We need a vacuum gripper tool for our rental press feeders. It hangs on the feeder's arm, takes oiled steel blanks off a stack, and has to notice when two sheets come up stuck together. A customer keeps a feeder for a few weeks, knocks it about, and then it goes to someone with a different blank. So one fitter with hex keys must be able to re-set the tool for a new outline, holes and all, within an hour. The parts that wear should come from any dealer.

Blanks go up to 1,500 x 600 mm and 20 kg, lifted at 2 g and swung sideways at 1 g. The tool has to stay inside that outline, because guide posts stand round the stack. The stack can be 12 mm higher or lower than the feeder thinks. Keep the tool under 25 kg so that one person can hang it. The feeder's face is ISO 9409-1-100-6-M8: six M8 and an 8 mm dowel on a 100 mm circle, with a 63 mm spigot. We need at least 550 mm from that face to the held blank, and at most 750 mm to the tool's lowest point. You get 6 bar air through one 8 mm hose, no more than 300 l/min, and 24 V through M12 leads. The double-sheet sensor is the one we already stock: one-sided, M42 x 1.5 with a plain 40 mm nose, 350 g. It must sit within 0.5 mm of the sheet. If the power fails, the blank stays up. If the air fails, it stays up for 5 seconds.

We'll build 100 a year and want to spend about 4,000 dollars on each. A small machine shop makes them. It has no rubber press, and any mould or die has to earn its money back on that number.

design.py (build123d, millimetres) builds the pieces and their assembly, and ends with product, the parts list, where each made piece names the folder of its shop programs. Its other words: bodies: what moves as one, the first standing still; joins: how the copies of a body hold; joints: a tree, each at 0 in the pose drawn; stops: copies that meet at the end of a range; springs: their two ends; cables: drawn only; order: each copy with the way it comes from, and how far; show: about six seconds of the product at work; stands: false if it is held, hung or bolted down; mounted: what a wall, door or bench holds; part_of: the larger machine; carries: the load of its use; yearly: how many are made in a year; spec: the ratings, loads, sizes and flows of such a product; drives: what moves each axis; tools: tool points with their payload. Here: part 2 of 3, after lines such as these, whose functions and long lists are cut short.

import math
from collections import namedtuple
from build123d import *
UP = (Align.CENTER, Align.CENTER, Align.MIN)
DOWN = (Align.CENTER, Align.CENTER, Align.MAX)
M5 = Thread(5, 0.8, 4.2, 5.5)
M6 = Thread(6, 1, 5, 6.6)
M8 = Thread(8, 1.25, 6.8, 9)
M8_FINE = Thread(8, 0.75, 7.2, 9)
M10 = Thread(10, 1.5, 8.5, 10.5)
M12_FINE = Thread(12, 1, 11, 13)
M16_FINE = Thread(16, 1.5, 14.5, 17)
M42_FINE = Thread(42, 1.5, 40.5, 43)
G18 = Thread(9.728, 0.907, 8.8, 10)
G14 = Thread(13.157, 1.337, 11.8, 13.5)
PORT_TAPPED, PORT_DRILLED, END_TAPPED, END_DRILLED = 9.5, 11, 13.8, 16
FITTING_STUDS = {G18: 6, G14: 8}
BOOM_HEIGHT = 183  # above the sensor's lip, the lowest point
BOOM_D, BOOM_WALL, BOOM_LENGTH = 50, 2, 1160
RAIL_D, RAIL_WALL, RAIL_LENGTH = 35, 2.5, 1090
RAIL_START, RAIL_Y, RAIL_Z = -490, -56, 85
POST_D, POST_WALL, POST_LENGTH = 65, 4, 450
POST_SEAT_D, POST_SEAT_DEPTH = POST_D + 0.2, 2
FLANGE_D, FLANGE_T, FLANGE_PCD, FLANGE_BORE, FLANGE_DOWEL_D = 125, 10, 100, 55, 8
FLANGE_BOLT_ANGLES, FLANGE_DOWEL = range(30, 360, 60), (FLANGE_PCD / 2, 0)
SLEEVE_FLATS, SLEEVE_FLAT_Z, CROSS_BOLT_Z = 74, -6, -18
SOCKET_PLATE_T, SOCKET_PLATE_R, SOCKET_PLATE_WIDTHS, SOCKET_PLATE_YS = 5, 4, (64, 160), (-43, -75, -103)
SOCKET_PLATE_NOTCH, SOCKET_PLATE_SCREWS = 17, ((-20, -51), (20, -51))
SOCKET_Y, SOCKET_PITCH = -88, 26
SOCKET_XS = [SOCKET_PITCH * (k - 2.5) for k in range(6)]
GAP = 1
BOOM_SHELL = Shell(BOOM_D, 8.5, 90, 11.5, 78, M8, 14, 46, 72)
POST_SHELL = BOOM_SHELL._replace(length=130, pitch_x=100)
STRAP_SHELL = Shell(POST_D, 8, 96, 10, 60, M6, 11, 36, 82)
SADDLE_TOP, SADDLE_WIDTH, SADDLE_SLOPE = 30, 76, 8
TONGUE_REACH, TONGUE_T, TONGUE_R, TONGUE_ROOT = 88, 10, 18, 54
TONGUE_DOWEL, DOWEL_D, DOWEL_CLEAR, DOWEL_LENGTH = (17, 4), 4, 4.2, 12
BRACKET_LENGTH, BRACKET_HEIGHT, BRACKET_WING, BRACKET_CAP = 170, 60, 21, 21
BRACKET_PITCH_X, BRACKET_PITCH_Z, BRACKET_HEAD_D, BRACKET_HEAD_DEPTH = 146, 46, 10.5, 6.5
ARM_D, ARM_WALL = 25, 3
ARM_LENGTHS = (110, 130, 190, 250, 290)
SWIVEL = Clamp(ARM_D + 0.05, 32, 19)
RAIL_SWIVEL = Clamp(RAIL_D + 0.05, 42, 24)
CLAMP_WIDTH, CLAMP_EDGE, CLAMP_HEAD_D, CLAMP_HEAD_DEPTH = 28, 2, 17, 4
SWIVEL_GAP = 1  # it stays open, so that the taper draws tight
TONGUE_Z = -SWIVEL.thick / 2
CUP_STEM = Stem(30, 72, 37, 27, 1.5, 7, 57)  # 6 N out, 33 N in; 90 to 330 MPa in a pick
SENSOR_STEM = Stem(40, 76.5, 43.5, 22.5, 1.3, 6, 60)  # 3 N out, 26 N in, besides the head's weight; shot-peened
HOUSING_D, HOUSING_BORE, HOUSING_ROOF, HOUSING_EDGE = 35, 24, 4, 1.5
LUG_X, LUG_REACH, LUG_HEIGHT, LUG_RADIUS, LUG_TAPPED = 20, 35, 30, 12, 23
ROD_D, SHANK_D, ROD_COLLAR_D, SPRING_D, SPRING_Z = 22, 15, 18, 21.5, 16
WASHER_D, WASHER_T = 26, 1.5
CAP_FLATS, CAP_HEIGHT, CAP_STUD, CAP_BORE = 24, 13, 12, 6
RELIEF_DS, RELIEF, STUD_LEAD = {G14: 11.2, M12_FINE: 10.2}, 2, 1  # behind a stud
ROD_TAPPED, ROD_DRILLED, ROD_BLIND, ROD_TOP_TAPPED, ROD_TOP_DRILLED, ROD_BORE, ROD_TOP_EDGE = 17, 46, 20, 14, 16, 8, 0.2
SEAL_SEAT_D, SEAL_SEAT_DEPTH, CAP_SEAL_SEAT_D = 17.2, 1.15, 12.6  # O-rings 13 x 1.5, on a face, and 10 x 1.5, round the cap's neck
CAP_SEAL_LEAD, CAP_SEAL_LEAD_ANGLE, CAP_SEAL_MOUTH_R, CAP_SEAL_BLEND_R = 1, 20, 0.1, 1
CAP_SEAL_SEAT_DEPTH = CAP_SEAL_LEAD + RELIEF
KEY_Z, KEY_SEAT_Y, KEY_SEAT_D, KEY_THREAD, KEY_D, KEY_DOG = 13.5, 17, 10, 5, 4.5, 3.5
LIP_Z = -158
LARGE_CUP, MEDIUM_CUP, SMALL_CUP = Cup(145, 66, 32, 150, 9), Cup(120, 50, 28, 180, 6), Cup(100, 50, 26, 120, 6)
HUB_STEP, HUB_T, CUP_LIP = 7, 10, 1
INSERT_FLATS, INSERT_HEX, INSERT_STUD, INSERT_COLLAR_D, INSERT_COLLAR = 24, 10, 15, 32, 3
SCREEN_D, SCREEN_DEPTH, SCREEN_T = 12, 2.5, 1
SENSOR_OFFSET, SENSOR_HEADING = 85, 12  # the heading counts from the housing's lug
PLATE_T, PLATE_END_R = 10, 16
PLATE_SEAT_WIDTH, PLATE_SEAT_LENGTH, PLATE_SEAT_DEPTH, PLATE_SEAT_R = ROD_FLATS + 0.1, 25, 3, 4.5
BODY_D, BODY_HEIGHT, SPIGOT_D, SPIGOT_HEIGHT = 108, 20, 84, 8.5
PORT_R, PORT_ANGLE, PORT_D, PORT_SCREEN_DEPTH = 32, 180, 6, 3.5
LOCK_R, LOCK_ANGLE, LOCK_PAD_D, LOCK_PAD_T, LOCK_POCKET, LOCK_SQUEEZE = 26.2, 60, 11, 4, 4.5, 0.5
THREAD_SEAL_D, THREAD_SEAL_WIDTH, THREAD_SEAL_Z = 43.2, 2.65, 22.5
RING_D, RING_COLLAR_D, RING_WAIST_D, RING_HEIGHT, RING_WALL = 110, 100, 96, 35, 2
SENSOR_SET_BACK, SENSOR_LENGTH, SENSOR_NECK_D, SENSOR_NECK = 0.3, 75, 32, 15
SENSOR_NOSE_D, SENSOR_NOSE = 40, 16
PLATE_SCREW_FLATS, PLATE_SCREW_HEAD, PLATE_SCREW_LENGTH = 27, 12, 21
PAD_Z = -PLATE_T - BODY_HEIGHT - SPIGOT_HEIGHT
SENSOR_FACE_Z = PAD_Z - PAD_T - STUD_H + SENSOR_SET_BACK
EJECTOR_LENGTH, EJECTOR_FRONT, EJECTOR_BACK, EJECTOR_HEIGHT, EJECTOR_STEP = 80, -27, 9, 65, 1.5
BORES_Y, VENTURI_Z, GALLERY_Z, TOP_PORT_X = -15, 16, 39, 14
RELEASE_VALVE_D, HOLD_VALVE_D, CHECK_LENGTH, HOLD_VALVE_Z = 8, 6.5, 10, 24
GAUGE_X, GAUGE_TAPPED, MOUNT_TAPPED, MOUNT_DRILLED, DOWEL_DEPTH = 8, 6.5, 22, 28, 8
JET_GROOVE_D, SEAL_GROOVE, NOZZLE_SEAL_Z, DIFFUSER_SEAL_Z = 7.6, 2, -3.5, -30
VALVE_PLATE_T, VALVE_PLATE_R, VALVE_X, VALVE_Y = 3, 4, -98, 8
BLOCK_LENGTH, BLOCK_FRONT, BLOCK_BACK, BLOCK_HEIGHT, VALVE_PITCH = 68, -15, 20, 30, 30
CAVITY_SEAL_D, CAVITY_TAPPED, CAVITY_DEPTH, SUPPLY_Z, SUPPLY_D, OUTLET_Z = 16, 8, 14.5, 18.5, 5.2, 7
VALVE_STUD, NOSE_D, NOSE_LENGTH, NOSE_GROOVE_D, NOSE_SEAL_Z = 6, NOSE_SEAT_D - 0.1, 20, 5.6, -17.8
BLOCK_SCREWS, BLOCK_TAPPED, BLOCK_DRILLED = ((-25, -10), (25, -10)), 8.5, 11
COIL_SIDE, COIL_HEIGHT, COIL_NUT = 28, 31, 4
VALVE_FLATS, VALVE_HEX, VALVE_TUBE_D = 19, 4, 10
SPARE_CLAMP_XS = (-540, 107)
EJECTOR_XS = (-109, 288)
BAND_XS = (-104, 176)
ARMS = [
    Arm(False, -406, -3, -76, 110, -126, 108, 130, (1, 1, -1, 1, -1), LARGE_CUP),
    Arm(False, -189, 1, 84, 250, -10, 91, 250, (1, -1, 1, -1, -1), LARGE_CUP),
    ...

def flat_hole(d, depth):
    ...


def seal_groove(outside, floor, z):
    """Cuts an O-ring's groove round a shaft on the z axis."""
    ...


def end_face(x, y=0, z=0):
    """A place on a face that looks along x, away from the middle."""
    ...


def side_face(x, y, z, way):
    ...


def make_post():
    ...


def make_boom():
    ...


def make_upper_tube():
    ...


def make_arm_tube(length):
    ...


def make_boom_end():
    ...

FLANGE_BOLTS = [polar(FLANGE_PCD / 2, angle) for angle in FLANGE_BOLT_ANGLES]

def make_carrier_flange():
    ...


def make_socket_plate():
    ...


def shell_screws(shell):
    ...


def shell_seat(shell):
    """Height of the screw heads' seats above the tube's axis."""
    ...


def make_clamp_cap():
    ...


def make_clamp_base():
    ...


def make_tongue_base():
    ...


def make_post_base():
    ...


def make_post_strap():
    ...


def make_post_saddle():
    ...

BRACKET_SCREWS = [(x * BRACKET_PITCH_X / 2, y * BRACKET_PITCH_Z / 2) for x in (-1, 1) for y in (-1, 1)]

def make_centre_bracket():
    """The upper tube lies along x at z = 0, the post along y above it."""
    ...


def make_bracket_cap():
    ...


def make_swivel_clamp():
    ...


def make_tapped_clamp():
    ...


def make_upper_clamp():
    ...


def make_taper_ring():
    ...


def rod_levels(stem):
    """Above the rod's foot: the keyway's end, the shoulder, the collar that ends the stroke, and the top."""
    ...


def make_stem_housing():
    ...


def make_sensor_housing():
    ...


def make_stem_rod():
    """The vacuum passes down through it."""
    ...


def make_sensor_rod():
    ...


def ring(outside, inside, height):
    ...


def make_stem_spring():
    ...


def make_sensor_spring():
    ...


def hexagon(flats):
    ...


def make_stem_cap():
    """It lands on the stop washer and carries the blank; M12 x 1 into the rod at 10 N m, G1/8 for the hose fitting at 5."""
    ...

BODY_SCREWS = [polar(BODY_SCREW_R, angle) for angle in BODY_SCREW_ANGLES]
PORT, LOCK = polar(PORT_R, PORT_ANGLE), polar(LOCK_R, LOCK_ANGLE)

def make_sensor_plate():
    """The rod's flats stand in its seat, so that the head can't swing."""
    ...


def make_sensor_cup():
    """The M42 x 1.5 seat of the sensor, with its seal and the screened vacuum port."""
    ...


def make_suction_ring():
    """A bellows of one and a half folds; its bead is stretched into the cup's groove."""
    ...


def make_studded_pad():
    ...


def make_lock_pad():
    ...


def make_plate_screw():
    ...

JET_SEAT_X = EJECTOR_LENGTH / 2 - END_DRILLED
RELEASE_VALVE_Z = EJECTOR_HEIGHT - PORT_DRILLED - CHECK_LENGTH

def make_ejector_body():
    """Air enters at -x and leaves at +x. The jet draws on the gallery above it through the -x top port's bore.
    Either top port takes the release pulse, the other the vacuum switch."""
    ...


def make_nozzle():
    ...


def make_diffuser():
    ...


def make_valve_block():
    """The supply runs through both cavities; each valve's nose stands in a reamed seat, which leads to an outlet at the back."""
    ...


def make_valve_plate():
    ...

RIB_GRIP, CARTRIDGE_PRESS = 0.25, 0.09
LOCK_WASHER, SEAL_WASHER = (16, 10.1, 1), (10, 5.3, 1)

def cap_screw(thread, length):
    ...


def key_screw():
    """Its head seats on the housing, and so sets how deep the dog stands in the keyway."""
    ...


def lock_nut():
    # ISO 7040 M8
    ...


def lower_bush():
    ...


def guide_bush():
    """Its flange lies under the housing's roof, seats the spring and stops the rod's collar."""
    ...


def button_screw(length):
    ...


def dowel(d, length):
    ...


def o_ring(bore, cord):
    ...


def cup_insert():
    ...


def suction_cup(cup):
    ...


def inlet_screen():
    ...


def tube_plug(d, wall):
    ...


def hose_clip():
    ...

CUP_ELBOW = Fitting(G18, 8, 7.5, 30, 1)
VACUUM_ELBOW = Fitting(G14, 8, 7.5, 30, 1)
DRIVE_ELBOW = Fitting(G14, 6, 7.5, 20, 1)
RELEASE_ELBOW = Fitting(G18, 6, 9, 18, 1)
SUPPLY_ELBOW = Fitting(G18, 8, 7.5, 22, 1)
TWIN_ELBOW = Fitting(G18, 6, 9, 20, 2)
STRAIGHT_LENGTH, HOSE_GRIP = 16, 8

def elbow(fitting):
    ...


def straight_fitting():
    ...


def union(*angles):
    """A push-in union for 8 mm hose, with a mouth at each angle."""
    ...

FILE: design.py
def silencer():
    with BuildPart() as part:
        Cylinder(8.5, 20, align=UP)
        fillet(part.edges().sort_by(Axis.Z)[-1], 2)
        Cylinder(G14.d / 2, FITTING_STUDS[G14], align=DOWN)
        with Locations((0, 0, 17)):
            flat_hole(8, 17 + FITTING_STUDS[G14])
        with Locations((0, 0, 20)):
            with PolarLocations(2.5, 3):
                Hole(1.4, 4)
    return part.part


def check_valve(d):
    """Two seal rings hold it in its bore; a hook draws it out."""
    with BuildPart() as part:
        Cylinder(d / 2 - 0.1, CHECK_LENGTH, align=UP)
        with Locations((0, 0, CHECK_LENGTH / 4), (0, 0, 3 * CHECK_LENGTH / 4)):
            Cylinder((d + CARTRIDGE_PRESS) / 2, 2)
        Hole(d / 2 - 1.25)
    return part.part


SWITCH_LENGTH, SWITCH_WIDTH, SWITCH_HEIGHT, SWITCH_FOOT, SWITCH_STUD_X = 62, 26, 30, 3, 21
SWITCH_BOSS_D, SWITCH_BOSS, SWITCH_BOSS_X = 17, 3, 30  # round its setting screw


def vacuum_switch():
    with BuildPart() as part:
        with BuildSketch(Plane.XY.offset(SWITCH_FOOT)):
            with Locations((SWITCH_STUD_X, 0)):
                RectangleRounded(SWITCH_LENGTH, SWITCH_WIDTH, 9)
        extrude(amount=SWITCH_HEIGHT)
        with Locations(side_face(SWITCH_BOSS_X, -SWITCH_WIDTH / 2 - SWITCH_BOSS, SWITCH_FOOT + SWITCH_HEIGHT / 2, -1)):
            Cylinder(SWITCH_BOSS_D / 2, SWITCH_BOSS, align=DOWN)
            flat_hole(SWITCH_BOSS_D - 6, 1)
            Box(1.2, SWITCH_BOSS_D - 8, 2, align=DOWN, mode=Mode.SUBTRACT)
        extrude(hexagon(14), SWITCH_FOOT)
        Cylinder(G18.d / 2, FITTING_STUDS[G18], align=DOWN)
        flat_hole(4, FITTING_STUDS[G18])
    return part.part


VALVE_PLUG, VALVE_PLUG_WIDTH, VALVE_PLUG_HEIGHT, VALVE_PLUG_Z = 15, 21, 28, 17
CONTACT_D, CONTACT = 10, 7


def solenoid_valve():
    """The cartridge is screwed in by its hexagon before its coil slides on."""
    with BuildPart() as part:
        extrude(hexagon(VALVE_FLATS), VALVE_HEX)
        Cylinder(VALVE_TUBE_D / 2, COIL_HEIGHT - 1, align=UP)
        Cylinder(M8_FINE.d / 2, COIL_HEIGHT + COIL_NUT, align=UP)
        Cylinder(M12_FINE.d / 2, VALVE_STUD, align=DOWN)
        Cylinder(NOSE_D / 2, NOSE_LENGTH, align=DOWN)
        seal_groove(NOSE_D, NOSE_GROOVE_D, NOSE_SEAL_Z)
    return part.part


def valve_coil():
    with BuildPart() as part:
        with BuildSketch():
            RectangleRounded(COIL_SIDE, COIL_SIDE, 3)
        extrude(amount=COIL_HEIGHT)
        chamfer(part.edges().group_by(Axis.Z)[-1], 1)
        Hole(VALVE_TUBE_D / 2 + 0.05)
        Cylinder(VALVE_FLATS / 2 + 2, VALVE_HEX + 0.2, align=UP, mode=Mode.SUBTRACT)
        with Locations(end_face(COIL_SIDE / 2, 0, VALVE_PLUG_Z)):
            Cylinder(CONTACT_D / 2, CONTACT, align=UP)
    return part.part


def valve_plug():
    with BuildPart() as part:
        Box(VALVE_PLUG, VALVE_PLUG_WIDTH, VALVE_PLUG_HEIGHT, align=(Align.MIN, Align.CENTER, Align.CENTER))
        fillet(part.edges().filter_by(Axis.X), 2)
        with Locations(end_face(CONTACT)):
            flat_hole(CONTACT_D, CONTACT)
    return part.part


def sensor():
    with BuildPart() as part:
        Cylinder(SENSOR_NOSE_D / 2, SENSOR_NOSE, align=UP)
        with Locations((0, 0, SENSOR_NOSE)):
            Cylinder(M42_FINE.d / 2, SENSOR_LENGTH - SENSOR_NOSE, align=UP)
        Cylinder(SENSOR_NECK_D / 2, SENSOR_LENGTH + SENSOR_NECK, align=UP)
        rims = part.edges().filter_by(GeomType.CIRCLE)
        chamfer([rims.sort_by(Axis.Z)[0], rims.sort_by(Axis.Z)[-1], rims.group_by(SortBy.RADIUS)[-1].sort_by(Axis.Z)[-1]], 1.5)
        Cylinder(CONTACT_D, SENSOR_LENGTH + SENSOR_NECK + CONTACT, align=UP)
    return part.part


PLUG_HEIGHT, PLUG_NUT, PLUG_REACH, PLUG_OUTLET_Z = 31, 12, 38, 24


def sensor_plug():
    with BuildPart() as part:
        Cylinder(11.5, PLUG_HEIGHT, align=UP)
        fillet(part.edges().sort_by(Axis.Z)[-1], 3)
        Cylinder(12.5, PLUG_NUT, align=UP)
        with Locations(end_face(-PLUG_REACH, 0, PLUG_OUTLET_Z)):
            Cylinder(6, PLUG_REACH, align=DOWN)
        Cylinder(CONTACT_D, CONTACT, align=UP, mode=Mode.SUBTRACT)
    return part.part


SOCKET_HEX, SOCKET_THREAD, SOCKET_BOSS, LEAD_PLUG_LENGTH, COUPLING_REACH = 4, 12, 9, 34, 16


def panel_socket():
    """An M12 feed-through: the tool's lead plugs in below, the carrier's into the keyed socket above."""
    with BuildPart() as part:
        extrude(hexagon(19), -SOCKET_HEX)
        Cylinder(M12_FINE.d / 2, SOCKET_HEX + SOCKET_BOSS, align=DOWN)
        Cylinder(M16_FINE.d / 2, SOCKET_THREAD, align=UP)
        with BuildSketch(Plane.XY.offset(SOCKET_THREAD)):
            Circle(M12_FINE.d / 2)
            Circle(4, mode=Mode.SUBTRACT)
            with Locations((4, 0)):
                Circle(0.8)
            with PolarLocations(2.5, 4, 45):
                Circle(0.6)
        extrude(amount=-SOCKET_BOSS, mode=Mode.SUBTRACT)
    return part.part


def lead_plug():
    with BuildPart() as part:
        Cylinder(7.5, LEAD_PLUG_LENGTH, align=DOWN)
        chamfer(part.edges().sort_by(Axis.Z)[0], 3)
        flat_hole(M12_FINE.d, SOCKET_BOSS + 1)
    return part.part


def air_coupling():
    """A bulkhead union with a push-in mouth at each end."""
    with BuildPart() as part:
        extrude(hexagon(19), -SOCKET_HEX)
        Cylinder(7, 2 * COUPLING_REACH)
        Cylinder(M16_FINE.d / 2, SOCKET_THREAD, align=UP)
        with Locations(*[Plane((0, 0, z * COUPLING_REACH), z_dir=(0, 0, z)) for z in (-1, 1)]):
            CounterBoreHole(3, 4, HOSE_GRIP)
    return part.part


# ---- Where things stand

FRAME = Pos(0, 0, BOOM_HEIGHT)
RAIL = FRAME * Pos(0, RAIL_Y, RAIL_Z)
BRACKET = RAIL * Rot(-90, 0, 0)
BRACKET_CAP_AT = RAIL * Rot(90, 0, 0)
STRAP = FRAME * Pos(0, 0, RAIL_Z) * Rot(-90, 0, 90)
POST_FOOT = SADDLE_TOP - POST_SEAT_DEPTH
FLANGE = FRAME * Pos(0, 0, POST_FOOT + POST_LENGTH - POST_SEAT_DEPTH)
OVER = Rot(180, 0, 0)
ALONG_X, AGAINST_X = Rot(0, 90, 0), Rot(0, -90, 0)


def clamp_on(axis, along, twist, side, clamp=SWIVEL):
    """A clamp's place on a tube that runs along x of axis."""
    return axis * Pos(along, 0, 0) * Rot(twist, 0, 0) * Rot(0, 0, 90 - 90 * side) * Pos(0, -clamp.offset, -clamp.thick / 2)


def tube_in(place, side):
    return place * Pos(0, SWIVEL.offset, SWIVEL.thick / 2) * Rot(0, 0, 90 - 90 * side)


def facing(place, angle):
    return place * Pos(0, 0, -SWIVEL_GAP) * Rot(0, 0, angle) * Rot(0, 180, 0)


def heading(place, x, y, z):
    return (place * Pos(x, y, z)).position - place.position


Pose = namedtuple("Pose", "mount root upper elbow knee fore wrist housing rod")


def stem_of(arm):
    return CUP_STEM if arm.cup else SENSOR_STEM


def pose(arm):
    """The places of an arm's pieces. The last clamp is slid and turned on its tube until the stem stands upright with its lip at the right height."""
    mount_side, root_side, elbow_side, knee_side, tube_above = arm.sides
    stem = stem_of(arm)
    if arm.on_rail:
        mount = clamp_on(RAIL, arm.x, arm.swing, mount_side, RAIL_SWIVEL)
        root = facing(mount, arm.root)
    else:
        mount = FRAME * Pos(arm.x, 0, 0) * Rot(arm.swing, 0, 0)
        root = mount * Pos(0, -TONGUE_REACH, TONGUE_Z + SWIVEL_GAP) * Rot(0, 0, arm.root)
    upper = tube_in(root, root_side)
    elbow_at = clamp_on(upper, arm.upper - CLAMP_WIDTH, arm.twist, elbow_side)
    knee = facing(elbow_at, arm.elbow)
    fore = tube_in(knee, knee_side)

    along = heading(fore, 1, 0, 0)
    out = along.cross(Vector(0, 0, 1)).normalized()
    out *= -math.copysign(1, out.Y)
    across = out.cross(along)
    across *= math.copysign(1, across.Z) * tube_above
    rod_z = BOOM_HEIGHT + LIP_Z + arm.cup.height + INSERT_HEX if arm.cup else RING_HEIGHT + BODY_HEIGHT + PLATE_T - PLATE_SEAT_DEPTH
    reach = (rod_z + stem.rod_out + stem.lug_z + SWIVEL.offset * across.Z - fore.position.Z) / along.Z
    face = fore.position + along * reach - across * SWIVEL.offset - out * SWIVEL.thick / 2
    wrist = Location(Plane(face, across.cross(out), out))
    housing = Location(Plane(face, Vector(0, 0, 1).cross(out), (0, 0, 1))) * Pos(-LUG_X, HOUSING_D / 2 + SWIVEL_GAP, -stem.lug_z)
    return Pose(mount, root, upper * Pos(-CLAMP_WIDTH / 2, 0, 0), elbow_at, knee, fore * Pos(reach + CLAMP_WIDTH / 2 - arm.fore, 0, 0), wrist, housing, housing * Pos(0, 0, -stem.rod_out))


def upright(place, z, angle):
    """z above a place, turned to an angle from +x."""
    return Pos(place.position) * Pos(0, 0, z) * Rot(0, 0, angle)


POSES, STEMS = [pose(arm) for arm in ARMS], [stem_of(arm) for arm in ARMS]
RAIL_POSES, CUP_POSES, SENSOR_POSE = POSES[3:], POSES[:5], POSES[5]
ARM_TUBES = [(length, place) for arm, p in zip(ARMS, POSES) for length, place in ((arm.upper, p.upper), (arm.fore, p.fore))]
SCREW_SEAT, RAIL_SCREW_SEAT = [Pos(0, 0, clamp.thick - CLAMP_HEAD_DEPTH) for clamp in (SWIVEL, RAIL_SWIVEL)]
TONGUE_SCREW = Pos(0, -TONGUE_REACH, TONGUE_Z - TONGUE_T) * OVER
ROOT_SEATS = [p.mount * (RAIL_SCREW_SEAT if arm.on_rail else TONGUE_SCREW) for arm, p in zip(ARMS, POSES)]
ELBOW_SEATS, WRIST_SEATS = [p.elbow * SCREW_SEAT for p in POSES], [p.wrist * SCREW_SEAT for p in POSES]
SWIVEL_FACES = [p.root for p in POSES] + [p.knee for p in POSES] + [p.wrist for p in POSES]
ON_WASHER = Pos(0, 0, LOCK_WASHER[2])
TONGUE_CLAMPS = [p.mount for p in POSES[:3]] + [FRAME * Pos(x, 0, 0) for x in EJECTOR_XS]
SPARE_CLAMPS = [FRAME * Pos(x, 0, 0) for x in SPARE_CLAMP_XS]
CLAMP_SEATS = [place * Pos(x, y, shell_seat(BOOM_SHELL)) for place in TONGUE_CLAMPS + SPARE_CLAMPS for x, y in shell_screws(BOOM_SHELL)]
SADDLE_SEATS = [FRAME * Pos(x, y, shell_seat(POST_SHELL)) for x, y in shell_screws(POST_SHELL)]
CUPS = [p.rod * Pos(0, 0, -INSERT_HEX) for p in CUP_POSES]
ROD_TOPS = [p.rod * Pos(0, 0, rod_levels(stem)[-1]) for p, stem in zip(POSES, STEMS)]
CAP_TOP = rod_levels(CUP_STEM)[-1] + CAP_HEIGHT
CUP_ELBOWS = [upright(POSES[k].rod, CAP_TOP, angle) for k, angle in ((0, 25), (3, -10), (4, 15))]
CUP_STRAIGHTS = [upright(POSES[k].rod, CAP_TOP, 0) for k in (1, 2)]

HEAD = SENSOR_POSE.rod * Rot(0, 0, SENSOR_HEADING) * Pos(-SENSOR_OFFSET, 0, PLATE_SEAT_DEPTH)
SENSOR_CUP = HEAD * Pos(0, 0, -PLATE_T)
SENSOR_PLUG = HEAD * Pos(0, 0, SENSOR_FACE_Z + SENSOR_LENGTH + SENSOR_NECK)
SENSOR_ELBOW = HEAD * Pos(*PORT) * Rot(0, 0, 130)
SCREENS = [place * Pos(0, 0, SCREEN_DEPTH - HUB_T) for place in CUPS] + [SENSOR_CUP * Pos(*PORT, -PORT_SCREEN_DEPTH) * OVER]

VALVE_PLATE = FRAME * Pos(EJECTOR_XS[1], -TONGUE_REACH, TONGUE_Z)
EJECTORS = [FRAME * Pos(EJECTOR_XS[0], -TONGUE_REACH, TONGUE_Z), VALVE_PLATE * Pos(0, 0, VALVE_PLATE_T)]
VENTURIS = [place * Pos(0, BORES_Y, VENTURI_Z) for place in EJECTORS]
RELEASE_PORTS = [place * Pos(side * TOP_PORT_X, BORES_Y, 0) for place, side in zip(EJECTORS, (-1, 1))]
RELEASE_ELBOWS = [place * Pos(0, 0, EJECTOR_HEIGHT) * Rot(0, 0, angle) for place, angle in zip(RELEASE_PORTS, (110, 90))]
SWITCHES = [place * Pos(side * TOP_PORT_X, BORES_Y, EJECTOR_HEIGHT) * Rot(0, 0, 90 - 90 * side) for place, side in zip(EJECTORS, (1, -1))]
NOZZLES, DIFFUSERS = [[place * turn * Pos(0, 0, JET_SEAT_X) for place in VENTURIS] for turn in (AGAINST_X, ALONG_X)]
JET_SEALS = [place * Pos(0, 0, z) for places, z in ((NOZZLES, NOZZLE_SEAL_Z), (DIFFUSERS, DIFFUSER_SEAL_Z)) for place in places]
DRIVE_ELBOWS = [place * Pos(-EJECTOR_LENGTH / 2, 0, 0) * AGAINST_X * Rot(0, 0, angle) for place, angle in zip(VENTURIS, (20, 70))]
VACUUM_PORTS = [place * Pos(EJECTOR_LENGTH / 2, BORES_Y, GALLERY_Z) * ALONG_X * Rot(0, 0, angle) for place, angle in zip(EJECTORS, (118, 118))]
GAUGE_PORTS = [place * Pos(GAUGE_X, EJECTOR_FRONT, GALLERY_Z) * Rot(90, 0, 0) for place in EJECTORS]
BLOCK = VALVE_PLATE * Pos(VALVE_X, VALVE_Y, VALVE_PLATE_T)
VALVES = [BLOCK * Pos(side * VALVE_PITCH / 2, 0, BLOCK_HEIGHT) * Rot(0, 0, 90 - 90 * side) for side in (-1, 1)]
VALVE_PLUGS = [place * Pos(COIL_SIDE / 2, 0, VALVE_PLUG_Z) for place in VALVES]
TWIN_ELBOWS = [BLOCK * Pos(side * VALVE_PITCH / 2, BLOCK_BACK, OUTLET_Z) * Rot(-90, 0, -90) for side in (-1, 1)]
BLOCK_INLET = BLOCK * Pos(-BLOCK_LENGTH / 2, 0, SUPPLY_Z) * AGAINST_X * Rot(0, 0, 62)
SOCKET_PLATE = FLANGE * Pos(0, 0, -SOCKET_PLATE_T)
*SOCKETS, COUPLING = [SOCKET_PLATE * Pos(x, SOCKET_Y, 0) for x in SOCKET_XS]
LEAD_PLUGS = [place * Pos(0, 0, -SOCKET_HEX) for place in SOCKETS]
UNIONS = [FRAME * Pos(-238, -46, 61), FRAME * Pos(160, -92, 104) * Rot(0, 27, -20)]
TEES = [FRAME * Pos(258, 0, 125), FRAME * Pos(400, 62, 80) * Rot(-90, 0, 0)]
CROSS = FRAME * Pos(-78, 62, 90) * Rot(90, 0, 0)


if __name__ == "__main__":
    cap, base, tongue_base, boom_end = make_clamp_cap(), make_clamp_base(), make_tongue_base(), make_boom_end()
    plain_clamp, tapped_clamp, upper_clamp = make_swivel_clamp(), make_tapped_clamp(), make_upper_clamp()
    arm_tubes = {length: make_arm_tube(length) for length in ARM_LENGTHS}
    housing, bush, guide, rod, taper_ring = make_stem_housing(), lower_bush(), guide_bush(), make_stem_rod(), make_taper_ring()
    spring, washer, stem_cap, insert, large_cup = make_stem_spring(), ring(WASHER_D, SHANK_D, WASHER_T), make_stem_cap(), cup_insert(), suction_cup(LARGE_CUP)
    ejector, nozzle, diffuser = make_ejector_body(), make_nozzle(), make_diffuser()
    m5x10, m5x14, m5x20, m6x20, m6x25 = [cap_screw(M5, length) for length in (10, 14, 20)] + [cap_screw(M6, length) for length in (20, 25)]
    m8x22, m8x25, m8x90 = [cap_screw(M8, length) for length in (22, 25, 90)]
    m10x30, m10x40, m10x50, m10x60, m10x70 = [cap_screw(M10, length) for length in (30, 40, 50, 60, 70)]
    pin, gauge_plug, lock_washer, seal_washer, key = dowel(DOWEL_D, DOWEL_LENGTH), button_screw(6), ring(*LOCK_WASHER), ring(*SEAL_WASHER), key_screw()
    cap_seal, jet_seal, valve_seal, nose_seal = [o_ring(bore, 1.5) for bore in (10, 7.5, 12, 5.5)]
    arm_plug, rail_plug, clip, screen, cup_seal = tube_plug(ARM_D, ARM_WALL), tube_plug(RAIL_D, RAIL_WALL), hose_clip(), inlet_screen(), o_ring(13, 1.5)
    cup_elbow, vacuum_elbow, drive_elbow, release_elbow, twin_elbow, short_elbow = [
        elbow(f) for f in (CUP_ELBOW, VACUUM_ELBOW, DRIVE_ELBOW, RELEASE_ELBOW, TWIN_ELBOW, SUPPLY_ELBOW)]
    straight, muffler, switch, socket, m12_plug = straight_fitting(), silencer(), vacuum_switch(), panel_socket(), lead_plug()
    valve, solenoid, coil_nut, plug = solenoid_valve(), valve_coil(), ring(14, M8_FINE.d, COIL_NUT), valve_plug()
    hold_valve, release_valve, hose_union, hose_tee = check_valve(HOLD_VALVE_D), check_valve(RELEASE_VALVE_D), union(0, 180), union(0, 90, 180)

    assembly = Compound(children=[
        FLANGE * make_carrier_flange(),  # Carrier flange-1
        *[FLANGE * Pos(x, y, 0) * OVER * m8x25 for x, y in FLANGE_BOLTS],  # Carrier screw
        FLANGE * Pos(*FLANGE_DOWEL) * dowel(FLANGE_DOWEL_D, 16),  # Carrier dowel-1
        FLANGE * Pos(SLEEVE_FLATS / 2, 0, CROSS_BOLT_Z) * ALONG_X * m8x90,  # Cross bolt-1
        FLANGE * Pos(-SLEEVE_FLATS / 2, 0, CROSS_BOLT_Z) * AGAINST_X * lock_nut(),  # Cross nut-1
        SOCKET_PLATE * make_socket_plate(),  # Socket plate-1
        *[SOCKET_PLATE * Pos(x, y, 0) * OVER * m5x14 for x, y in SOCKET_PLATE_SCREWS],  # Socket plate screw
        *[place * socket for place in SOCKETS],  # Socket
        *[place * m12_plug for place in LEAD_PLUGS],  # Lead plug
        COUPLING * air_coupling(),  # Air coupling-1
        FRAME * Pos(0, 0, POST_FOOT) * AGAINST_X * make_post(),  # Post-1
        FRAME * make_post_saddle(),  # Post saddle-1
        FRAME * OVER * make_post_base(),  # Post base-1
        FRAME * Pos(-BOOM_LENGTH / 2, 0, 0) * make_boom(),  # Boom-1
        *[FRAME * turn * Pos(0, 0, BOOM_LENGTH / 2) * boom_end for turn in (AGAINST_X, ALONG_X)],  # Boom end
        BRACKET * make_centre_bracket(),  # Centre bracket-1
        BRACKET_CAP_AT * make_bracket_cap(),  # Bracket cap-1
        STRAP * make_post_strap(),  # Post strap-1
        *[BRACKET_CAP_AT * Pos(x, y, GAP / 2 + BRACKET_CAP - BRACKET_HEAD_DEPTH) * m6x25 for x, y in BRACKET_SCREWS],  # Bracket screw
        *[STRAP * Pos(x, y, shell_seat(STRAP_SHELL)) * m6x20 for x, y in shell_screws(STRAP_SHELL)],  # Strap screw
        RAIL * Pos(RAIL_START, 0, 0) * make_upper_tube(),  # Upper tube-1
        *[RAIL * Pos(x, 0, 0) * turn * rail_plug for x, turn in ((RAIL_START, AGAINST_X), (RAIL_START + RAIL_LENGTH, ALONG_X))],  # Upper tube plug
        *[RAIL * Pos(x, 0, 0) * ALONG_X * clip for x in BAND_XS],  # Hose clip
        *[place * cap for place in TONGUE_CLAMPS + SPARE_CLAMPS],  # Clamp cap
        *[place * OVER * tongue_base for place in TONGUE_CLAMPS],  # Tongue base
        *[place * OVER * base for place in SPARE_CLAMPS],  # Clamp base
        *[place * m8x22 for place in CLAMP_SEATS],  # Clamp screw
        *[place * m8x22 for place in SADDLE_SEATS],  # Saddle screw
        *[place * Pos(0, 0, -SWIVEL_GAP / 2) * taper_ring for place in SWIVEL_FACES],  # Taper ring
        *[p.mount * upper_clamp for p in RAIL_POSES],  # Upper clamp
        *[place * plain_clamp for place in [p.wrist for p in POSES] + [p.elbow for p in POSES]],  # Swivel clamp
        *[place * tapped_clamp for place in [p.root for p in POSES] + [p.knee for p in POSES]],  # Tapped clamp
        *[place * arm_tubes[110] for length, place in ARM_TUBES if length == 110],  # Arm tube 110
        *[place * arm_tubes[130] for length, place in ARM_TUBES if length == 130],  # Arm tube 130
        *[place * arm_tubes[190] for length, place in ARM_TUBES if length == 190],  # Arm tube 190
        *[place * arm_tubes[250] for length, place in ARM_TUBES if length == 250],  # Arm tube 250
        *[place * arm_tubes[290] for length, place in ARM_TUBES if length == 290],  # Arm tube 290
        *[p.upper * Pos(arm.upper, 0, 0) * ALONG_X * arm_plug for arm, p in zip(ARMS, POSES)],  # Arm plug
        *[place * lock_washer for place in ROOT_SEATS + ELBOW_SEATS + WRIST_SEATS],  # Lock washer
        *[place * ON_WASHER * m10x40 for place in ROOT_SEATS[:3]],  # Tongue screw
        *[place * ON_WASHER * m10x70 for place in ROOT_SEATS[3:]],  # Upper screw
        *[place * ON_WASHER * m10x60 for place in ELBOW_SEATS],  # Elbow screw
        *[place * ON_WASHER * m10x50 for place in WRIST_SEATS],  # Wrist screw
        *[p.housing * housing for p in CUP_POSES],  # Stem housing

        SENSOR_POSE.housing * make_sensor_housing(),  # Sensor housing-1
        *[p.housing * bush for p in POSES],  # Lower bush
        *[p.housing * Pos(0, 0, stem.height - HOUSING_ROOF) * guide for p, stem in zip(POSES, STEMS)],  # Guide bush
        *[p.housing * Pos(0, KEY_SEAT_Y, KEY_Z) * Rot(-90, 0, 0) * key for p in POSES],  # Key screw
        *[p.housing * Pos(0, 0, SPRING_Z) * spring for p in CUP_POSES],  # Stem spring
        SENSOR_POSE.housing * Pos(0, 0, SPRING_Z) * make_sensor_spring(),  # Sensor spring-1
        *[p.rod * rod for p in CUP_POSES],  # Stem rod
        SENSOR_POSE.rod * make_sensor_rod(),  # Sensor rod-1
        *[place * Pos(0, 0, -WASHER_T) * washer for place in ROD_TOPS],  # Stop washer
        *[place * OVER * stem_cap for place in ROD_TOPS],  # Stem cap
        *[place * Pos(0, 0, -CAP_SEAL_LEAD - RELIEF / 2) * cap_seal for place in ROD_TOPS[:len(CUPS)]],  # Cap seal
        *[p.rod * Pos(0, 0, SEAL_SEAT_DEPTH / 2) * cup_seal for p in CUP_POSES],  # Cup seal
        *[place * insert for place in CUPS],  # Cup insert
        *[place * screen for place in SCREENS],  # Inlet screen
        *[place * large_cup for place in CUPS[:3]],  # Large cup
        CUPS[3] * suction_cup(MEDIUM_CUP),  # Medium cup-1
        CUPS[4] * suction_cup(SMALL_CUP),  # Small cup-1
        *[place * cup_elbow for place in CUP_ELBOWS],  # Cup elbow
        *[place * straight for place in CUP_STRAIGHTS],  # Straight fitting
        HEAD * make_sensor_plate(),  # Sensor plate-1
        HEAD * Pos(SENSOR_OFFSET, 0, -PLATE_T) * make_plate_screw(),  # Plate screw-1
        SENSOR_CUP * make_sensor_cup(),  # Sensor cup-1
        *[HEAD * Pos(x, y, 0) * m5x20 for x, y in BODY_SCREWS],  # Sensor cup screw
        SENSOR_CUP * Pos(0, 0, -THREAD_SEAL_Z - THREAD_SEAL_WIDTH / 2) * o_ring(SENSOR_NOSE_D, 2),  # Thread seal-1
        SENSOR_CUP * Pos(*PORT, -SEAL_SEAT_DEPTH / 2) * cup_seal,  # Port seal-1
        HEAD * Pos(*LOCK, -LOCK_POCKET) * make_lock_pad(),  # Lock pad-1
        HEAD * Pos(*LOCK, LOCK_PAD_T - LOCK_POCKET - LOCK_SQUEEZE) * m6x20,  # Lock screw-1
        SENSOR_CUP * Pos(0, 0, -BODY_HEIGHT) * make_suction_ring(),  # Suction ring-1
        HEAD * Pos(0, 0, PAD_Z) * make_studded_pad(),  # Studded pad-1
        HEAD * Pos(0, 0, SENSOR_FACE_Z) * sensor(),  # Sensor-1
        SENSOR_PLUG * sensor_plug(),  # Sensor plug-1
        SENSOR_ELBOW * short_elbow,  # Ring elbow-1
        *[place * ejector for place in EJECTORS],  # Ejector body
        *[place * TONGUE_SCREW * m10x30 for place in TONGUE_CLAMPS[3:]],  # Ejector screw
        *[place * Pos(*TONGUE_DOWEL, DOWEL_DEPTH - 2 - DOWEL_LENGTH) * pin for place in EJECTORS],  # Ejector dowel
        *[place * nozzle for place in NOZZLES],  # Nozzle
        *[place * diffuser for place in DIFFUSERS],  # Diffuser
        *[place * jet_seal for place in JET_SEALS],  # Jet seal
        *[place * vacuum_elbow for place in VACUUM_PORTS],  # Vacuum elbow
        *[place * ALONG_X * Pos(0, 0, EJECTOR_LENGTH / 2) * muffler for place in VENTURIS],  # Silencer
        *[place * Pos(-TOP_PORT_X, BORES_Y, HOLD_VALVE_Z) * hold_valve for place in EJECTORS],  # Holding valve
        *[place * Pos(0, 0, RELEASE_VALVE_Z) * release_valve for place in RELEASE_PORTS],  # Release valve
        *[place * seal_washer for place in GAUGE_PORTS],  # Gauge seal
        *[place * Pos(0, 0, SEAL_WASHER[2]) * gauge_plug for place in GAUGE_PORTS],  # Gauge plug
        *[place * drive_elbow for place in DRIVE_ELBOWS],  # Drive elbow
        *[place * release_elbow for place in RELEASE_ELBOWS],  # Release elbow
        *[place * switch for place in SWITCHES],  # Vacuum switch
        VALVE_PLATE * make_valve_plate(),  # Valve plate-1
        BLOCK * make_valve_block(),  # Valve block-1
        *[BLOCK * Pos(x, y, -VALVE_PLATE_T) * OVER * m5x10 for x, y in BLOCK_SCREWS],  # Block screw
        VALVES[0] * valve,  # Solenoid valve-1
        VALVES[1] * valve,  # Suction valve-1
        *[place * Pos(0, 0, -SEAL_SEAT_DEPTH / 2) * valve_seal for place in VALVES],  # Valve seal
        *[place * Pos(0, 0, NOSE_SEAL_Z) * nose_seal for place in VALVES],  # Nose seal
        *[place * solenoid for place in VALVES],  # Valve coil
        *[place * Pos(0, 0, COIL_HEIGHT) * coil_nut for place in VALVES],  # Coil nut
        *[place * plug for place in VALVE_PLUGS],  # Valve plug
        *[place * twin_elbow for place in TWIN_ELBOWS],  # Twin elbow
        BLOCK_INLET * short_elbow,  # Supply elbow-1
        UNIONS[0] * hose_union,  # Hose union-1
        UNIONS[1] * hose_union,  # Blue union-1
        *[place * hose_tee for place in TEES],  # Hose tee
        CROSS * union(0, 90, 180, 270),  # Hose cross-1
    ])


# ---- The product

ALUMINIUM, SATIN, NICKEL, BLACK_STEEL = "aluminium 6061-T6", "aluminium", "nickel", "blackened steel"
X, Y, Z = Vector(1, 0, 0), Vector(0, 1, 0), Vector(0, 0, 1)


def named(piece, *numbers):
    return [f"{piece}-{n}" for n in numbers]


def run(piece, first, last):
    return named(piece, *range(first, last + 1))


def listed(vector):
    return [round(v, 4) for v in vector]


def thread(kind, male, start, end):
    return {"male": male, "d": kind.d, "pitch": kind.pitch, "from": [0, 0, start], "to": [0, 0, end]}


def made(name, material=ALUMINIUM, finish=SATIN, **more):
    return {name: {"folder": name.lower().replace(" ", "_"), "material": material, "finish": finish, **more}}


def bought(name, sold_as, finish, material=None, grams=None, **more):
    return {name: {"bought": sold_as, "finish": finish, **({"material": material, "grams": grams} if material else {}), **more}}


def fitting(name, sold_as, finish, kind, grams, material="brass"):
    return bought(name, sold_as, finish, material, grams, threads=[thread(kind, True, 0, -FITTING_STUDS[kind])])


def cartridge(name, rest):
    threads = [thread(M12_FINE, True, 0, -VALVE_STUD), thread(M8_FINE, True, COIL_HEIGHT - 1, COIL_HEIGHT + COIL_NUT)]
    return bought(name, f"solenoid cartridge valve 2/2, normally {rest}, M12 x 1, 3 mm orifice, 10 bar", "steel", "stainless steel 430", 35, threads=threads)


def rod_threads(stem):
    top = rod_levels(stem)[-1]
    return [thread(G14, False, 0, ROD_TAPPED), thread(M12_FINE, False, top - CAP_SEAL_SEAT_DEPTH, top - ROD_TOP_TAPPED)]


# Rubber and insert are one bought unit, and are changed as one. Nominal sizes
CATALOGUE_CUP = "flat suction cup for oiled sheet, NBR vulcanised on aluminium, G1/4 male (nominal sizes: large 150, medium 125, small 100)"

PIECES = {
    **made("Carrier flange"), **made("Socket plate", "aluminium 5052-H32"), **made("Post"), **made("Post saddle"), **made("Post base"), **made("Boom"), **made("Boom end"),
    **made("Centre bracket"), **made("Bracket cap"), **made("Post strap"), **made("Upper tube"),
    **made("Clamp cap"), **made("Clamp base"), **made("Tongue base"), **made("Upper clamp"), **made("Swivel clamp"), **made("Tapped clamp"),
    **{name: piece for length in ARM_LENGTHS for name, piece in made(f"Arm tube {length}").items()},
    **made("Taper ring", "aluminium 7075-T6"),
    **made("Stem housing"), **made("Sensor housing"),
    **made("Stem spring", "spring steel", BLACK_STEEL), **made("Sensor spring", "spring steel", BLACK_STEEL),
    **made("Stem rod", "aluminium 7075-T6", threads=rod_threads(CUP_STEM)),
    **made("Sensor rod", "aluminium 7075-T6", threads=rod_threads(SENSOR_STEM)),
    **made("Stem cap", "brass C360", "brass", threads=[thread(M12_FINE, True, CAP_SEAL_LEAD + RELIEF, CAP_STUD), thread(G18, False, -CAP_HEIGHT, PORT_TAPPED - CAP_HEIGHT)]),
    **made("Sensor plate"),
    **made("Plate screw", "brass C360", "brass", threads=[thread(G14, True, 0, PLATE_SCREW_LENGTH)]),
    **made("Sensor cup"),
    **made("Lock pad", "rubber NBR", "black rubber"),
    **made("Suction ring", "rubber NBR", "black rubber"),
    **made("Studded pad", "rubber NBR", "black rubber"),
    **made("Ejector body", finish="#6aa8a2 paint"),
    **made("Nozzle", "brass C360", "brass"),
    **made("Diffuser", "brass C360", "brass"),
    **made("Valve plate", "aluminium 5052-H32"),
    **made("Valve block"),
    **bought("Carrier screw", "ISO4762 M8x25", BLACK_STEEL, hosted=True),
    **bought("Carrier dowel", "ISO2338 8x16", "steel"),
    **bought("Cross bolt", "ISO4762 M8x90", "zinc steel"),
    **bought("Cross nut", "ISO7040 M8", "zinc steel"),
    **bought("Socket plate screw", "ISO4762 M5x14", BLACK_STEEL),
    **bought("Bracket screw", "ISO4762 M6x25", BLACK_STEEL),
    **bought("Strap screw", "ISO4762 M6x20", BLACK_STEEL),
    **bought("Clamp screw", "ISO4762 M8x22", BLACK_STEEL),
    **bought("Saddle screw", "ISO4762 M8x22", BLACK_STEEL),
    **bought("Tongue screw", "ISO4762 M10x40", BLACK_STEEL),
    **bought("Upper screw", "ISO4762 M10x70", "zinc steel"),
    **bought("Elbow screw", "ISO4762 M10x60", "zinc steel"),
    **bought("Wrist screw", "ISO4762 M10x50", "zinc steel"),
    **bought("Ejector screw", "ISO4762 M10x30", BLACK_STEEL),
    **bought("Block screw", "ISO4762 M5x10", BLACK_STEEL),
    **bought("Sensor cup screw", "ISO4762 M5x20", BLACK_STEEL),
    **bought("Lock screw", "ISO4762 M6x20", BLACK_STEEL),
    **bought("Gauge plug", "ISO7380 M5x6", "zinc steel"),
    **bought("Gauge seal", "NYLON M5", "white plastic"),
    **bought("Lock washer", "spring washer 16 x 1, captive on its M10 screw", BLACK_STEEL, "spring steel", 1),
    **bought("Key screw", "dog-point screw M6, low socket head, point 4.5", "zinc steel", "steel", 2.5, threads=[thread(M6, True, 0, -KEY_THREAD)]),
    **bought("Lower bush", "wrapped bush ISO 3547 22 x 25 x 10, PTFE-lined", "grey plastic", "PTFE", 8),
    **bought("Guide bush", "flanged bush 15 x 17 x 5, self-lubricating, PTFE-filled", "grey plastic", "acetal (POM)", 1),
    **bought("Stop washer", "flat rubber washer 26 x 15 x 1.5, NBR", "black rubber", "rubber NBR", 0.6),
    **bought("Ejector dowel", "ISO2338 4x12", "steel"),
    **bought("Cup seal", "ORING 13x1.5", "black rubber"),
    **bought("Cap seal", "ORING 10x1.5", "black rubber"),
    **bought("Port seal", "ORING 13x1.5", "black rubber"),
    **bought("Thread seal", "ORING 40x2", "black rubber"),
    **bought("Jet seal", "ORING 7.5x1.5", "black rubber"),
    **bought("Valve seal", "ORING 12x1.5", "black rubber"),
    **bought("Nose seal", "ORING 5.5x1.5", "black rubber"),
    **bought("Large cup", CATALOGUE_CUP, "#962334 rubber", "rubber NBR", 120),
    **bought("Medium cup", CATALOGUE_CUP, "#961c28 rubber", "rubber NBR", 67),
    **bought("Small cup", CATALOGUE_CUP, "#22484a rubber", "rubber NBR", 52),
    **bought("Cup insert", CATALOGUE_CUP, SATIN, ALUMINIUM, 32, threads=[thread(G14, True, INSERT_HEX + RELIEF, INSERT_HEX + INSERT_STUD)]),
    **bought("Inlet screen", "stainless filter disc 12 x 1, 0.2 mm mesh", "steel", "stainless steel 304", 1),
    **bought("Arm plug", "ribbed plug for tube 25 x 3", "#dde2e8 plastic", "LDPE", 3, flexible=True),
    **bought("Upper tube plug", "ribbed plug for tube 35 x 2.5", "#a9b0b8 plastic", "LDPE", 5, flexible=True),
    **bought("Hose clip", "rubber hose clip for tube 35", "#2c2e36 rubber", "rubber NBR", 6),
    **bought("Holding valve", "check valve cartridge 6.5 x 10, with seal rings", "white plastic", "acetal (POM)", 1),
    **bought("Release valve", "sprung check valve cartridge 8 x 10, opens at 1 bar, with seal rings", "white plastic", "acetal (POM)", 1),
    **fitting("Vacuum elbow", "push-in swivel elbow G1/4 x 8, with seal ring", "black plastic", G14, 18),
    **fitting("Cup elbow", "push-in swivel elbow G1/8 x 8, with seal ring", "black plastic", G18, 14),
    **fitting("Straight fitting", "push-in fitting G1/8 x 8, with seal ring", NICKEL, G18, 13),
    **fitting("Ring elbow", "push-in swivel elbow G1/8 x 8, short, with seal ring", NICKEL, G18, 14),
    **fitting("Supply elbow", "push-in swivel elbow G1/8 x 8, short, with seal ring", NICKEL, G18, 14),
    **bought("Hose union", "push-in union 8, nickel-plated", NICKEL, "brass", 18),
    **bought("Blue union", "push-in union 8", "#3c5296 plastic", "acetal (POM)", 6),
    **bought("Hose tee", "push-in tee 8", "#3c5296 plastic", "acetal (POM)", 9),
    **bought("Hose cross", "push-in cross 8", "#3c5296 plastic", "acetal (POM)", 12),
    **fitting("Drive elbow", "push-in swivel elbow G1/4 x 6, with seal ring", "black plastic", G14, 16),
    **fitting("Release elbow", "push-in swivel elbow G1/8 x 6, with seal ring", NICKEL, G18, 16),
    **fitting("Twin elbow", "push-in twin swivel elbow G1/8 x 6, with seal ring", "black plastic", G18, 16),
    **fitting("Silencer", "porous silencer G1/4", "white plastic", G14, 5, "HDPE"),
    **fitting("Vacuum switch", "vacuum switch G1/8, 0 to -1 bar, bears 6 bar, 24 V PNP, with seal ring and lead", "#12735f plastic", G18, 55, "PBT-GF30"),
    **cartridge("Solenoid valve", "closed"),
    **cartridge("Suction valve", "open"),
    **bought("Valve coil", "slide-on valve coil 24 V 4 W", "#1c1e26 plastic", "PBT-GF30", 72),
    **bought("Coil nut", "knurled coil nut M8 x 0.75", NICKEL, "brass", 3, threads=[thread(M8_FINE, False, 0, COIL_NUT)]),
    **bought("Valve plug", "valve plug EN 175301-803 form B, moulded on its lead, with suppressor diode", "#d5d8d4 plastic", "PA6", 14),
    **bought("Sensor", "double-sheet sensor M42 x 1.5, one-sided, electromagnetic, with a plain nose", NICKEL, "steel", 350, threads=[thread(M42_FINE, True, SENSOR_NOSE, SENSOR_LENGTH)]),
    **bought("Sensor plug", "angled shielded sensor plug, keyed", NICKEL, "brass", 55),
    **bought("Socket", "M12 panel feed-through M16 x 1.5, keyed, shielded, 24 V 4 A", NICKEL, "brass", 15,
             threads=[thread(M16_FINE, True, 0, SOCKET_THREAD), thread(M12_FINE, True, -SOCKET_HEX, -SOCKET_HEX - SOCKET_BOSS)]),
    **bought("Lead plug", "M12 plug, keyed, moulded on its lead", "black plastic", "PA6", 10, threads=[thread(M12_FINE, False, 0, -SOCKET_BOSS - 1)]),
    **bought("Air coupling", "push-in bulkhead union 8, M16 x 1.5", NICKEL, "brass", 25, threads=[thread(M16_FINE, True, 0, SOCKET_THREAD)]),
}

Limb = namedtuple("Limb", "mount root root_screw upper elbow knee fore wrist washers tapers housing spring rod")


def limb(n):
    """The names of the copies that make arm n."""
    arm = ARMS[n - 1]
    lengths = [length for length, place in ARM_TUBES]
    upper, fore = [f"Arm tube {lengths[k]}-{lengths[:k + 1].count(lengths[k])}" for k in (2 * n - 2, 2 * n - 1)]
    mount, screw = (f"Upper clamp-{n - 3}", f"Upper screw-{n - 3}") if arm.on_rail else (f"Tongue base-{n}", f"Tongue screw-{n}")
    stem = [f"Stem {piece}-{n}" if arm.cup else f"Sensor {piece}-1" for piece in ("housing", "spring", "rod")]
    return Limb(mount, f"Tapped clamp-{n}", screw, upper, f"Swivel clamp-{n + 6}", f"Tapped clamp-{n + 6}", fore, f"Swivel clamp-{n}",
                *[named(piece, n, n + 6, n + 12) for piece in ("Lock washer", "Taper ring")], *stem)


def clamp_screws(n):
    return run("Clamp screw", 4 * n - 3, 4 * n)


NUMBERS = range(1, len(ARMS) + 1)
LIMBS = {n: limb(n) for n in NUMBERS}
CUP_NAMES = dict(zip(NUMBERS, run("Large cup", 1, 3) + ["Medium cup-1", "Small cup-1"]))
STEM_FITTINGS = {1: "Cup elbow-1", 2: "Straight fitting-1", 3: "Straight fitting-2", 4: "Cup elbow-2", 5: "Cup elbow-3"}
SENSOR_HEAD = named("Sensor cup screw", 1, 2, 3) + ["Inlet screen-6"] + [f"{piece}-1" for piece in (
    "Sensor plate", "Plate screw", "Sensor cup", "Thread seal", "Port seal", "Lock pad", "Lock screw", "Suction ring", "Studded pad", "Sensor", "Sensor plug", "Ring elbow")]
CARTRIDGES = {1: "Solenoid valve-1", 2: "Suction valve-1"}


def arm_bodies(n):
    parts = LIMBS[n]
    root, elbow_set, wrist = zip(parts.washers, parts.tapers)
    cup = [f"{piece}-{n}" for piece in ("Cap seal", "Cup seal", "Cup insert", "Inlet screen")]
    load = cup + [CUP_NAMES[n], STEM_FITTINGS[n]] if n in CUP_NAMES else SENSOR_HEAD
    return {
        f"clamp {n}": [parts.mount] if ARMS[n - 1].on_rail else [parts.mount, f"Clamp cap-{n}", *clamp_screws(n)],
        f"upper arm {n}": [parts.root, parts.root_screw, *root, parts.upper, f"Arm plug-{n}"],
        f"elbow {n}": [parts.elbow],
        f"forearm {n}": [parts.knee, parts.fore, f"Elbow screw-{n}", *elbow_set],
        f"wrist {n}": [parts.wrist],
        f"holder {n}": [parts.housing, parts.spring, *[f"{piece}-{n}" for piece in ("Lower bush", "Guide bush", "Key screw", "Wrist screw")], *wrist],
        f"stem {n}": [parts.rod, f"Stop washer-{n}", f"Stem cap-{n}", *load],
    }


def arm_joins(n):
    parts = LIMBS[n]
    joins = [[parts.root, parts.upper, "clamp"], [parts.knee, parts.fore, "clamp"], [f"Arm plug-{n}", parts.upper, "press"]]
    joins += [[f"{piece}-{n}", parts.housing, "press"] for piece in ("Lower bush", "Guide bush")]
    if n in CUP_NAMES:
        joins += [[f"Inlet screen-{n}", f"Cup insert-{n}", "press"]]
    return joins


# The boom clamps' screws have a nylon locking patch. Other screws without a washer, the stem caps and the cup studs take medium thread lock.
JOINS = [
    ["Post-1", "Post saddle-1", "weld"],  # TIG fillet, throat 4, 5356 filler
    ["Post-1", "Carrier flange-1", "glue"],  # epoxy, cured after welding in a jig that holds the flange's face and dowel true to the boom's seat
    ["Carrier dowel-1", "Carrier flange-1", "press"],
    ["Post base-1", "Boom-1", "clamp"], ["Post strap-1", "Post-1", "clamp"], ["Bracket cap-1", "Upper tube-1", "clamp"],
    *[[cap_name, "Boom-1", "clamp"] for cap_name in run("Clamp cap", 4, 7)],
    ["Studded pad-1", "Sensor cup-1", "glue"], ["Inlet screen-6", "Sensor cup-1", "press"],
    ["Suction ring-1", "Sensor cup-1", "snap"],  # its bead is stretched over the spigot
    ["Sensor plug-1", "Sensor-1", "press"],  # its coupling nut holds it
    *[[f"Valve plug-{n}", f"Valve coil-{n}", "press"] for n in (1, 2)],  # a centre screw holds each
    *[[f"{piece}-{n}", holder, how] for n in (1, 2) for piece, holder, how in (
        ("Boom end", "Boom-1", "glue"), ("Upper tube plug", "Upper tube-1", "press"), ("Hose clip", "Upper tube-1", "clamp"),
        *[(inner, f"Ejector body-{n}", "press") for inner in ("Holding valve", "Release valve", "Ejector dowel")])],
    *[join for n in NUMBERS for join in arm_joins(n)],
]

# How far each setting goes from where it stands: all round, or until a neighbour is in the way. A fitter lays the lines anew after a large change.
# upper, fore: how far the elbow and the wrist slide inward on their tubes; outward they come off.
Ranges = namedtuple("Ranges", "shift swing root upper twist elbow fore lean tilt")
RANGES = {
    1: Ranges((-55.5, 121.5), (-33, 273), (-47, 90), 50.5, (-135, 91), (-38, 200), 56, (-302, 40), (-180, 78)),
    2: Ranges((-121.5, 1.5), (-37, 225), (-39, 23), 143.5, (-105, 217), (-42, 198), 141, (-180, 180), (-47, 239)),
    3: Ranges((-44, 150), (-33, 273), (-20, 75), 233.5, (-180, 180), (-212, 61), 50.5, (-180, 180), (-78, 189)),
    4: Ranges((-145.5, 13.5), (-9, 122), (-27, 66), 55.5, (-190, 84), (-45, 218), 70, (-125, 119), (-74, 93)),
    5: Ranges((-13.5, 11), (-122, 23), (-17, 23), 38, (-180, 180), (-20, 174), 75.5, (-75, 281), (-188, 80)),
    6: Ranges((-11, 44), (-33, 42), (-59, 14), 53.5, (-34, 18), (-35, 104), 79, (-200, 55), (-31, 90)),
}
OFF_TUBE = CLAMP_WIDTH + 4


def joint(name, kind, on, moves, place, axis, travel, **more):
    return {"name": name, "type": kind, "on": on, "moves": moves, "at": listed(place.position), "axis": listed(heading(place, *axis)), "range": travel, **more}


def arm_joints(n):
    arm, p, parts, ranges = ARMS[n - 1], POSES[n - 1], LIMBS[n], RANGES[n]
    carrier, axis = ("Upper tube-1", RAIL) if arm.on_rail else ("Boom-1", FRAME)
    end = {"comes_out": True} if arm.x + ranges.shift[1] > BOOM_LENGTH / 2 else {}  # loosened, the outermost clamp slides off the boom
    return [
        joint(f"clamp {n}", "turn-slide", "frame", f"clamp {n}", axis * Pos(arm.x, 0, 0), X, {"slide": ranges.shift, "turn": ranges.swing}, holds_by=[parts.mount, carrier], **end),
        joint(f"root {n}", "hinge", f"clamp {n}", f"upper arm {n}", p.root, Z, ranges.root, holds_by=[parts.tapers[0], parts.mount]),
        joint(f"twist {n}", "turn-slide", f"upper arm {n}", f"elbow {n}", p.upper * Pos(arm.upper - CLAMP_WIDTH / 2, 0, 0), X,
              {"slide": (-ranges.upper, OFF_TUBE), "turn": ranges.twist}, holds_by=[parts.elbow, parts.upper], comes_out=True),
        joint(f"elbow {n}", "hinge", f"elbow {n}", f"forearm {n}", p.knee, Z, ranges.elbow, holds_by=[parts.tapers[1], parts.elbow]),
        joint(f"lean {n}", "turn-slide", f"forearm {n}", f"wrist {n}", p.fore * Pos(arm.fore - CLAMP_WIDTH / 2, 0, 0), X,
              {"slide": (-ranges.fore, OFF_TUBE), "turn": ranges.lean}, holds_by=[parts.wrist, parts.fore], comes_out=True),
        joint(f"tilt {n}", "hinge", f"wrist {n}", f"holder {n}", p.wrist, Z, ranges.tilt, holds_by=[parts.tapers[2], parts.wrist]),
        joint(f"stroke {n}", "slide", f"holder {n}", f"stem {n}", p.housing, Z, (0, stem_of(arm).stroke), holds_by="load"),
    ]


def put(copies, way=None, travel=40):
    step = {"put": [copies] if isinstance(copies, str) else copies}
    return {**step, "from": listed(way), "travel": travel} if way is not None else step


def led(piece, numbers, out, aside):
    """Screws that come in from the side, between the flange and the saddle."""
    return {"put": named(piece, *numbers), "path": [listed(out * 50), listed(aside * 90)]}


def out_of(place):
    return heading(place, 0, 0, 1)


def boom_clamp_steps(n, place, base_name):
    up = out_of(place)
    return [put(base_name, -up), put(f"Clamp cap-{n}", up, 26), put(clamp_screws(n), up, 26)]


def sealed(copy, *seals):
    """O-rings are rolled on before the piece goes in."""
    return {"group": f"sealed {copy}", "steps": [put(copy), *[put(seal, way) for seal, way in seals]]}


def screw_steps(screw, washer, out):
    """A swivel's screw comes with its washer captive."""
    return [{"group": f"captive {screw}", "steps": [put(screw), put(washer, -out, 80)]}, put(f"@captive {screw}", out, 75)]


def ejector_steps(n):
    on_top = ("Release valve", "Vacuum switch", "Release elbow")  # the switch needs room to turn, so it goes in before the elbow
    return [sealed(f"Nozzle-{n}", (f"Jet seal-{n}", X)), sealed(f"Diffuser-{n}", (f"Jet seal-{n + 2}", -X)), {"group": f"ejector {n}", "steps": [
        put(f"Ejector body-{n}"), put(f"@sealed Nozzle-{n}", -X), put(f"@sealed Diffuser-{n}", X, 70), put(f"Holding valve-{n}", Z, 50),
        *[put(f"{piece}-{n}", Z) for piece in on_top],
        put(f"Silencer-{n}", X), put(f"Vacuum elbow-{n}", X), put(f"Drive elbow-{n}", -X), put(f"Gauge seal-{n}", -Y), put(f"Gauge plug-{n}", -Y), put(f"Ejector dowel-{n}", -Z),
    ]}]


def stem_steps(n):
    parts = LIMBS[n]
    steps = [
        put(parts.housing), put(f"Guide bush-{n}", -Z, 90), put(f"Lower bush-{n}", -Z), put(parts.spring, -Z, 80), put(parts.rod, -Z, 90),
        put(f"Key screw-{n}", heading(POSES[n - 1].housing, 0, 1, 0)), put(f"Stop washer-{n}", Z),
    ]
    if n in CUP_NAMES:
        cup = {"group": f"cup {n}", "steps": [put([f"Cup insert-{n}", CUP_NAMES[n]]), put(f"Inlet screen-{n}", -Z), put(f"Cup seal-{n}", Z)]}  # cup and insert come as one
        cap = sealed(f"Stem cap-{n}", (f"Cap seal-{n}", -Z))  # a fitting sleeve covers the thread while the ring goes on
        return [cup, cap, {"group": f"stem {n}", "steps": steps + [put(f"@sealed Stem cap-{n}", Z), put(STEM_FITTINGS[n], Z), put(f"@cup {n}", -Z)]}]
    head = {"group": "sensor head", "steps": [
        put("Sensor cup-1"), put("Thread seal-1", -Z), put("Studded pad-1", -Z), put("Suction ring-1", -Z), put("Inlet screen-6", Z), put("Port seal-1", Z), put("Sensor plate-1", Z),
        put(named("Sensor cup screw", 1, 2, 3), Z), put("Ring elbow-1", Z), put("Lock pad-1", Z), put("Sensor-1", Z, 60), put("Lock screw-1", Z, 70), put("Sensor plug-1", Z),
    ]}
    return [head, {"group": f"stem {n}", "steps": steps + [put(f"Stem cap-{n}", Z), put("@sensor head", -Z, 10), put("Plate screw-1", -Z)]}]


def swivel_steps(name, clamp, taper, tapped, screw, washer, up):
    """A swivel is screwed together loosely on the bench: the taper stands in one socket and centres the other."""
    captive, screw_in = screw_steps(screw, washer, -up)
    return [captive, {"group": name, "steps": [put(clamp), put(taper, up, 10), put(tapped, up, 10), screw_in]}]


def rail_swivel_steps(n):
    parts = LIMBS[n]
    return [*swivel_steps(f"swivel {n}", parts.mount, parts.tapers[0], parts.root, parts.root_screw, parts.washers[0], out_of(POSES[n - 1].root)), put(f"@swivel {n}", X, 330)]


def arm_steps(n):
    p, parts = POSES[n - 1], LIMBS[n]
    outward, onward = heading(p.upper, 1, 0, 0), heading(p.fore, 1, 0, 0)
    root = [] if ARMS[n - 1].on_rail else [put(parts.tapers[0], out_of(p.root), 10), put(parts.root, out_of(p.root), 10), *screw_steps(parts.root_screw, parts.washers[0], -out_of(p.root))]
    return [
        *stem_steps(n), *root, put(parts.upper, outward),
        *swivel_steps(f"elbow swivel {n}", parts.elbow, parts.tapers[1], parts.knee, f"Elbow screw-{n}", parts.washers[1], out_of(p.knee)),
        put(f"@elbow swivel {n}", outward), put(f"Arm plug-{n}", outward), put(parts.fore, onward),
        put(parts.wrist, onward), put(parts.tapers[2], -out_of(p.wrist), 10), put(f"@stem {n}", -out_of(p.wrist), 10), *screw_steps(f"Wrist screw-{n}", parts.washers[2], out_of(p.wrist)),
    ]
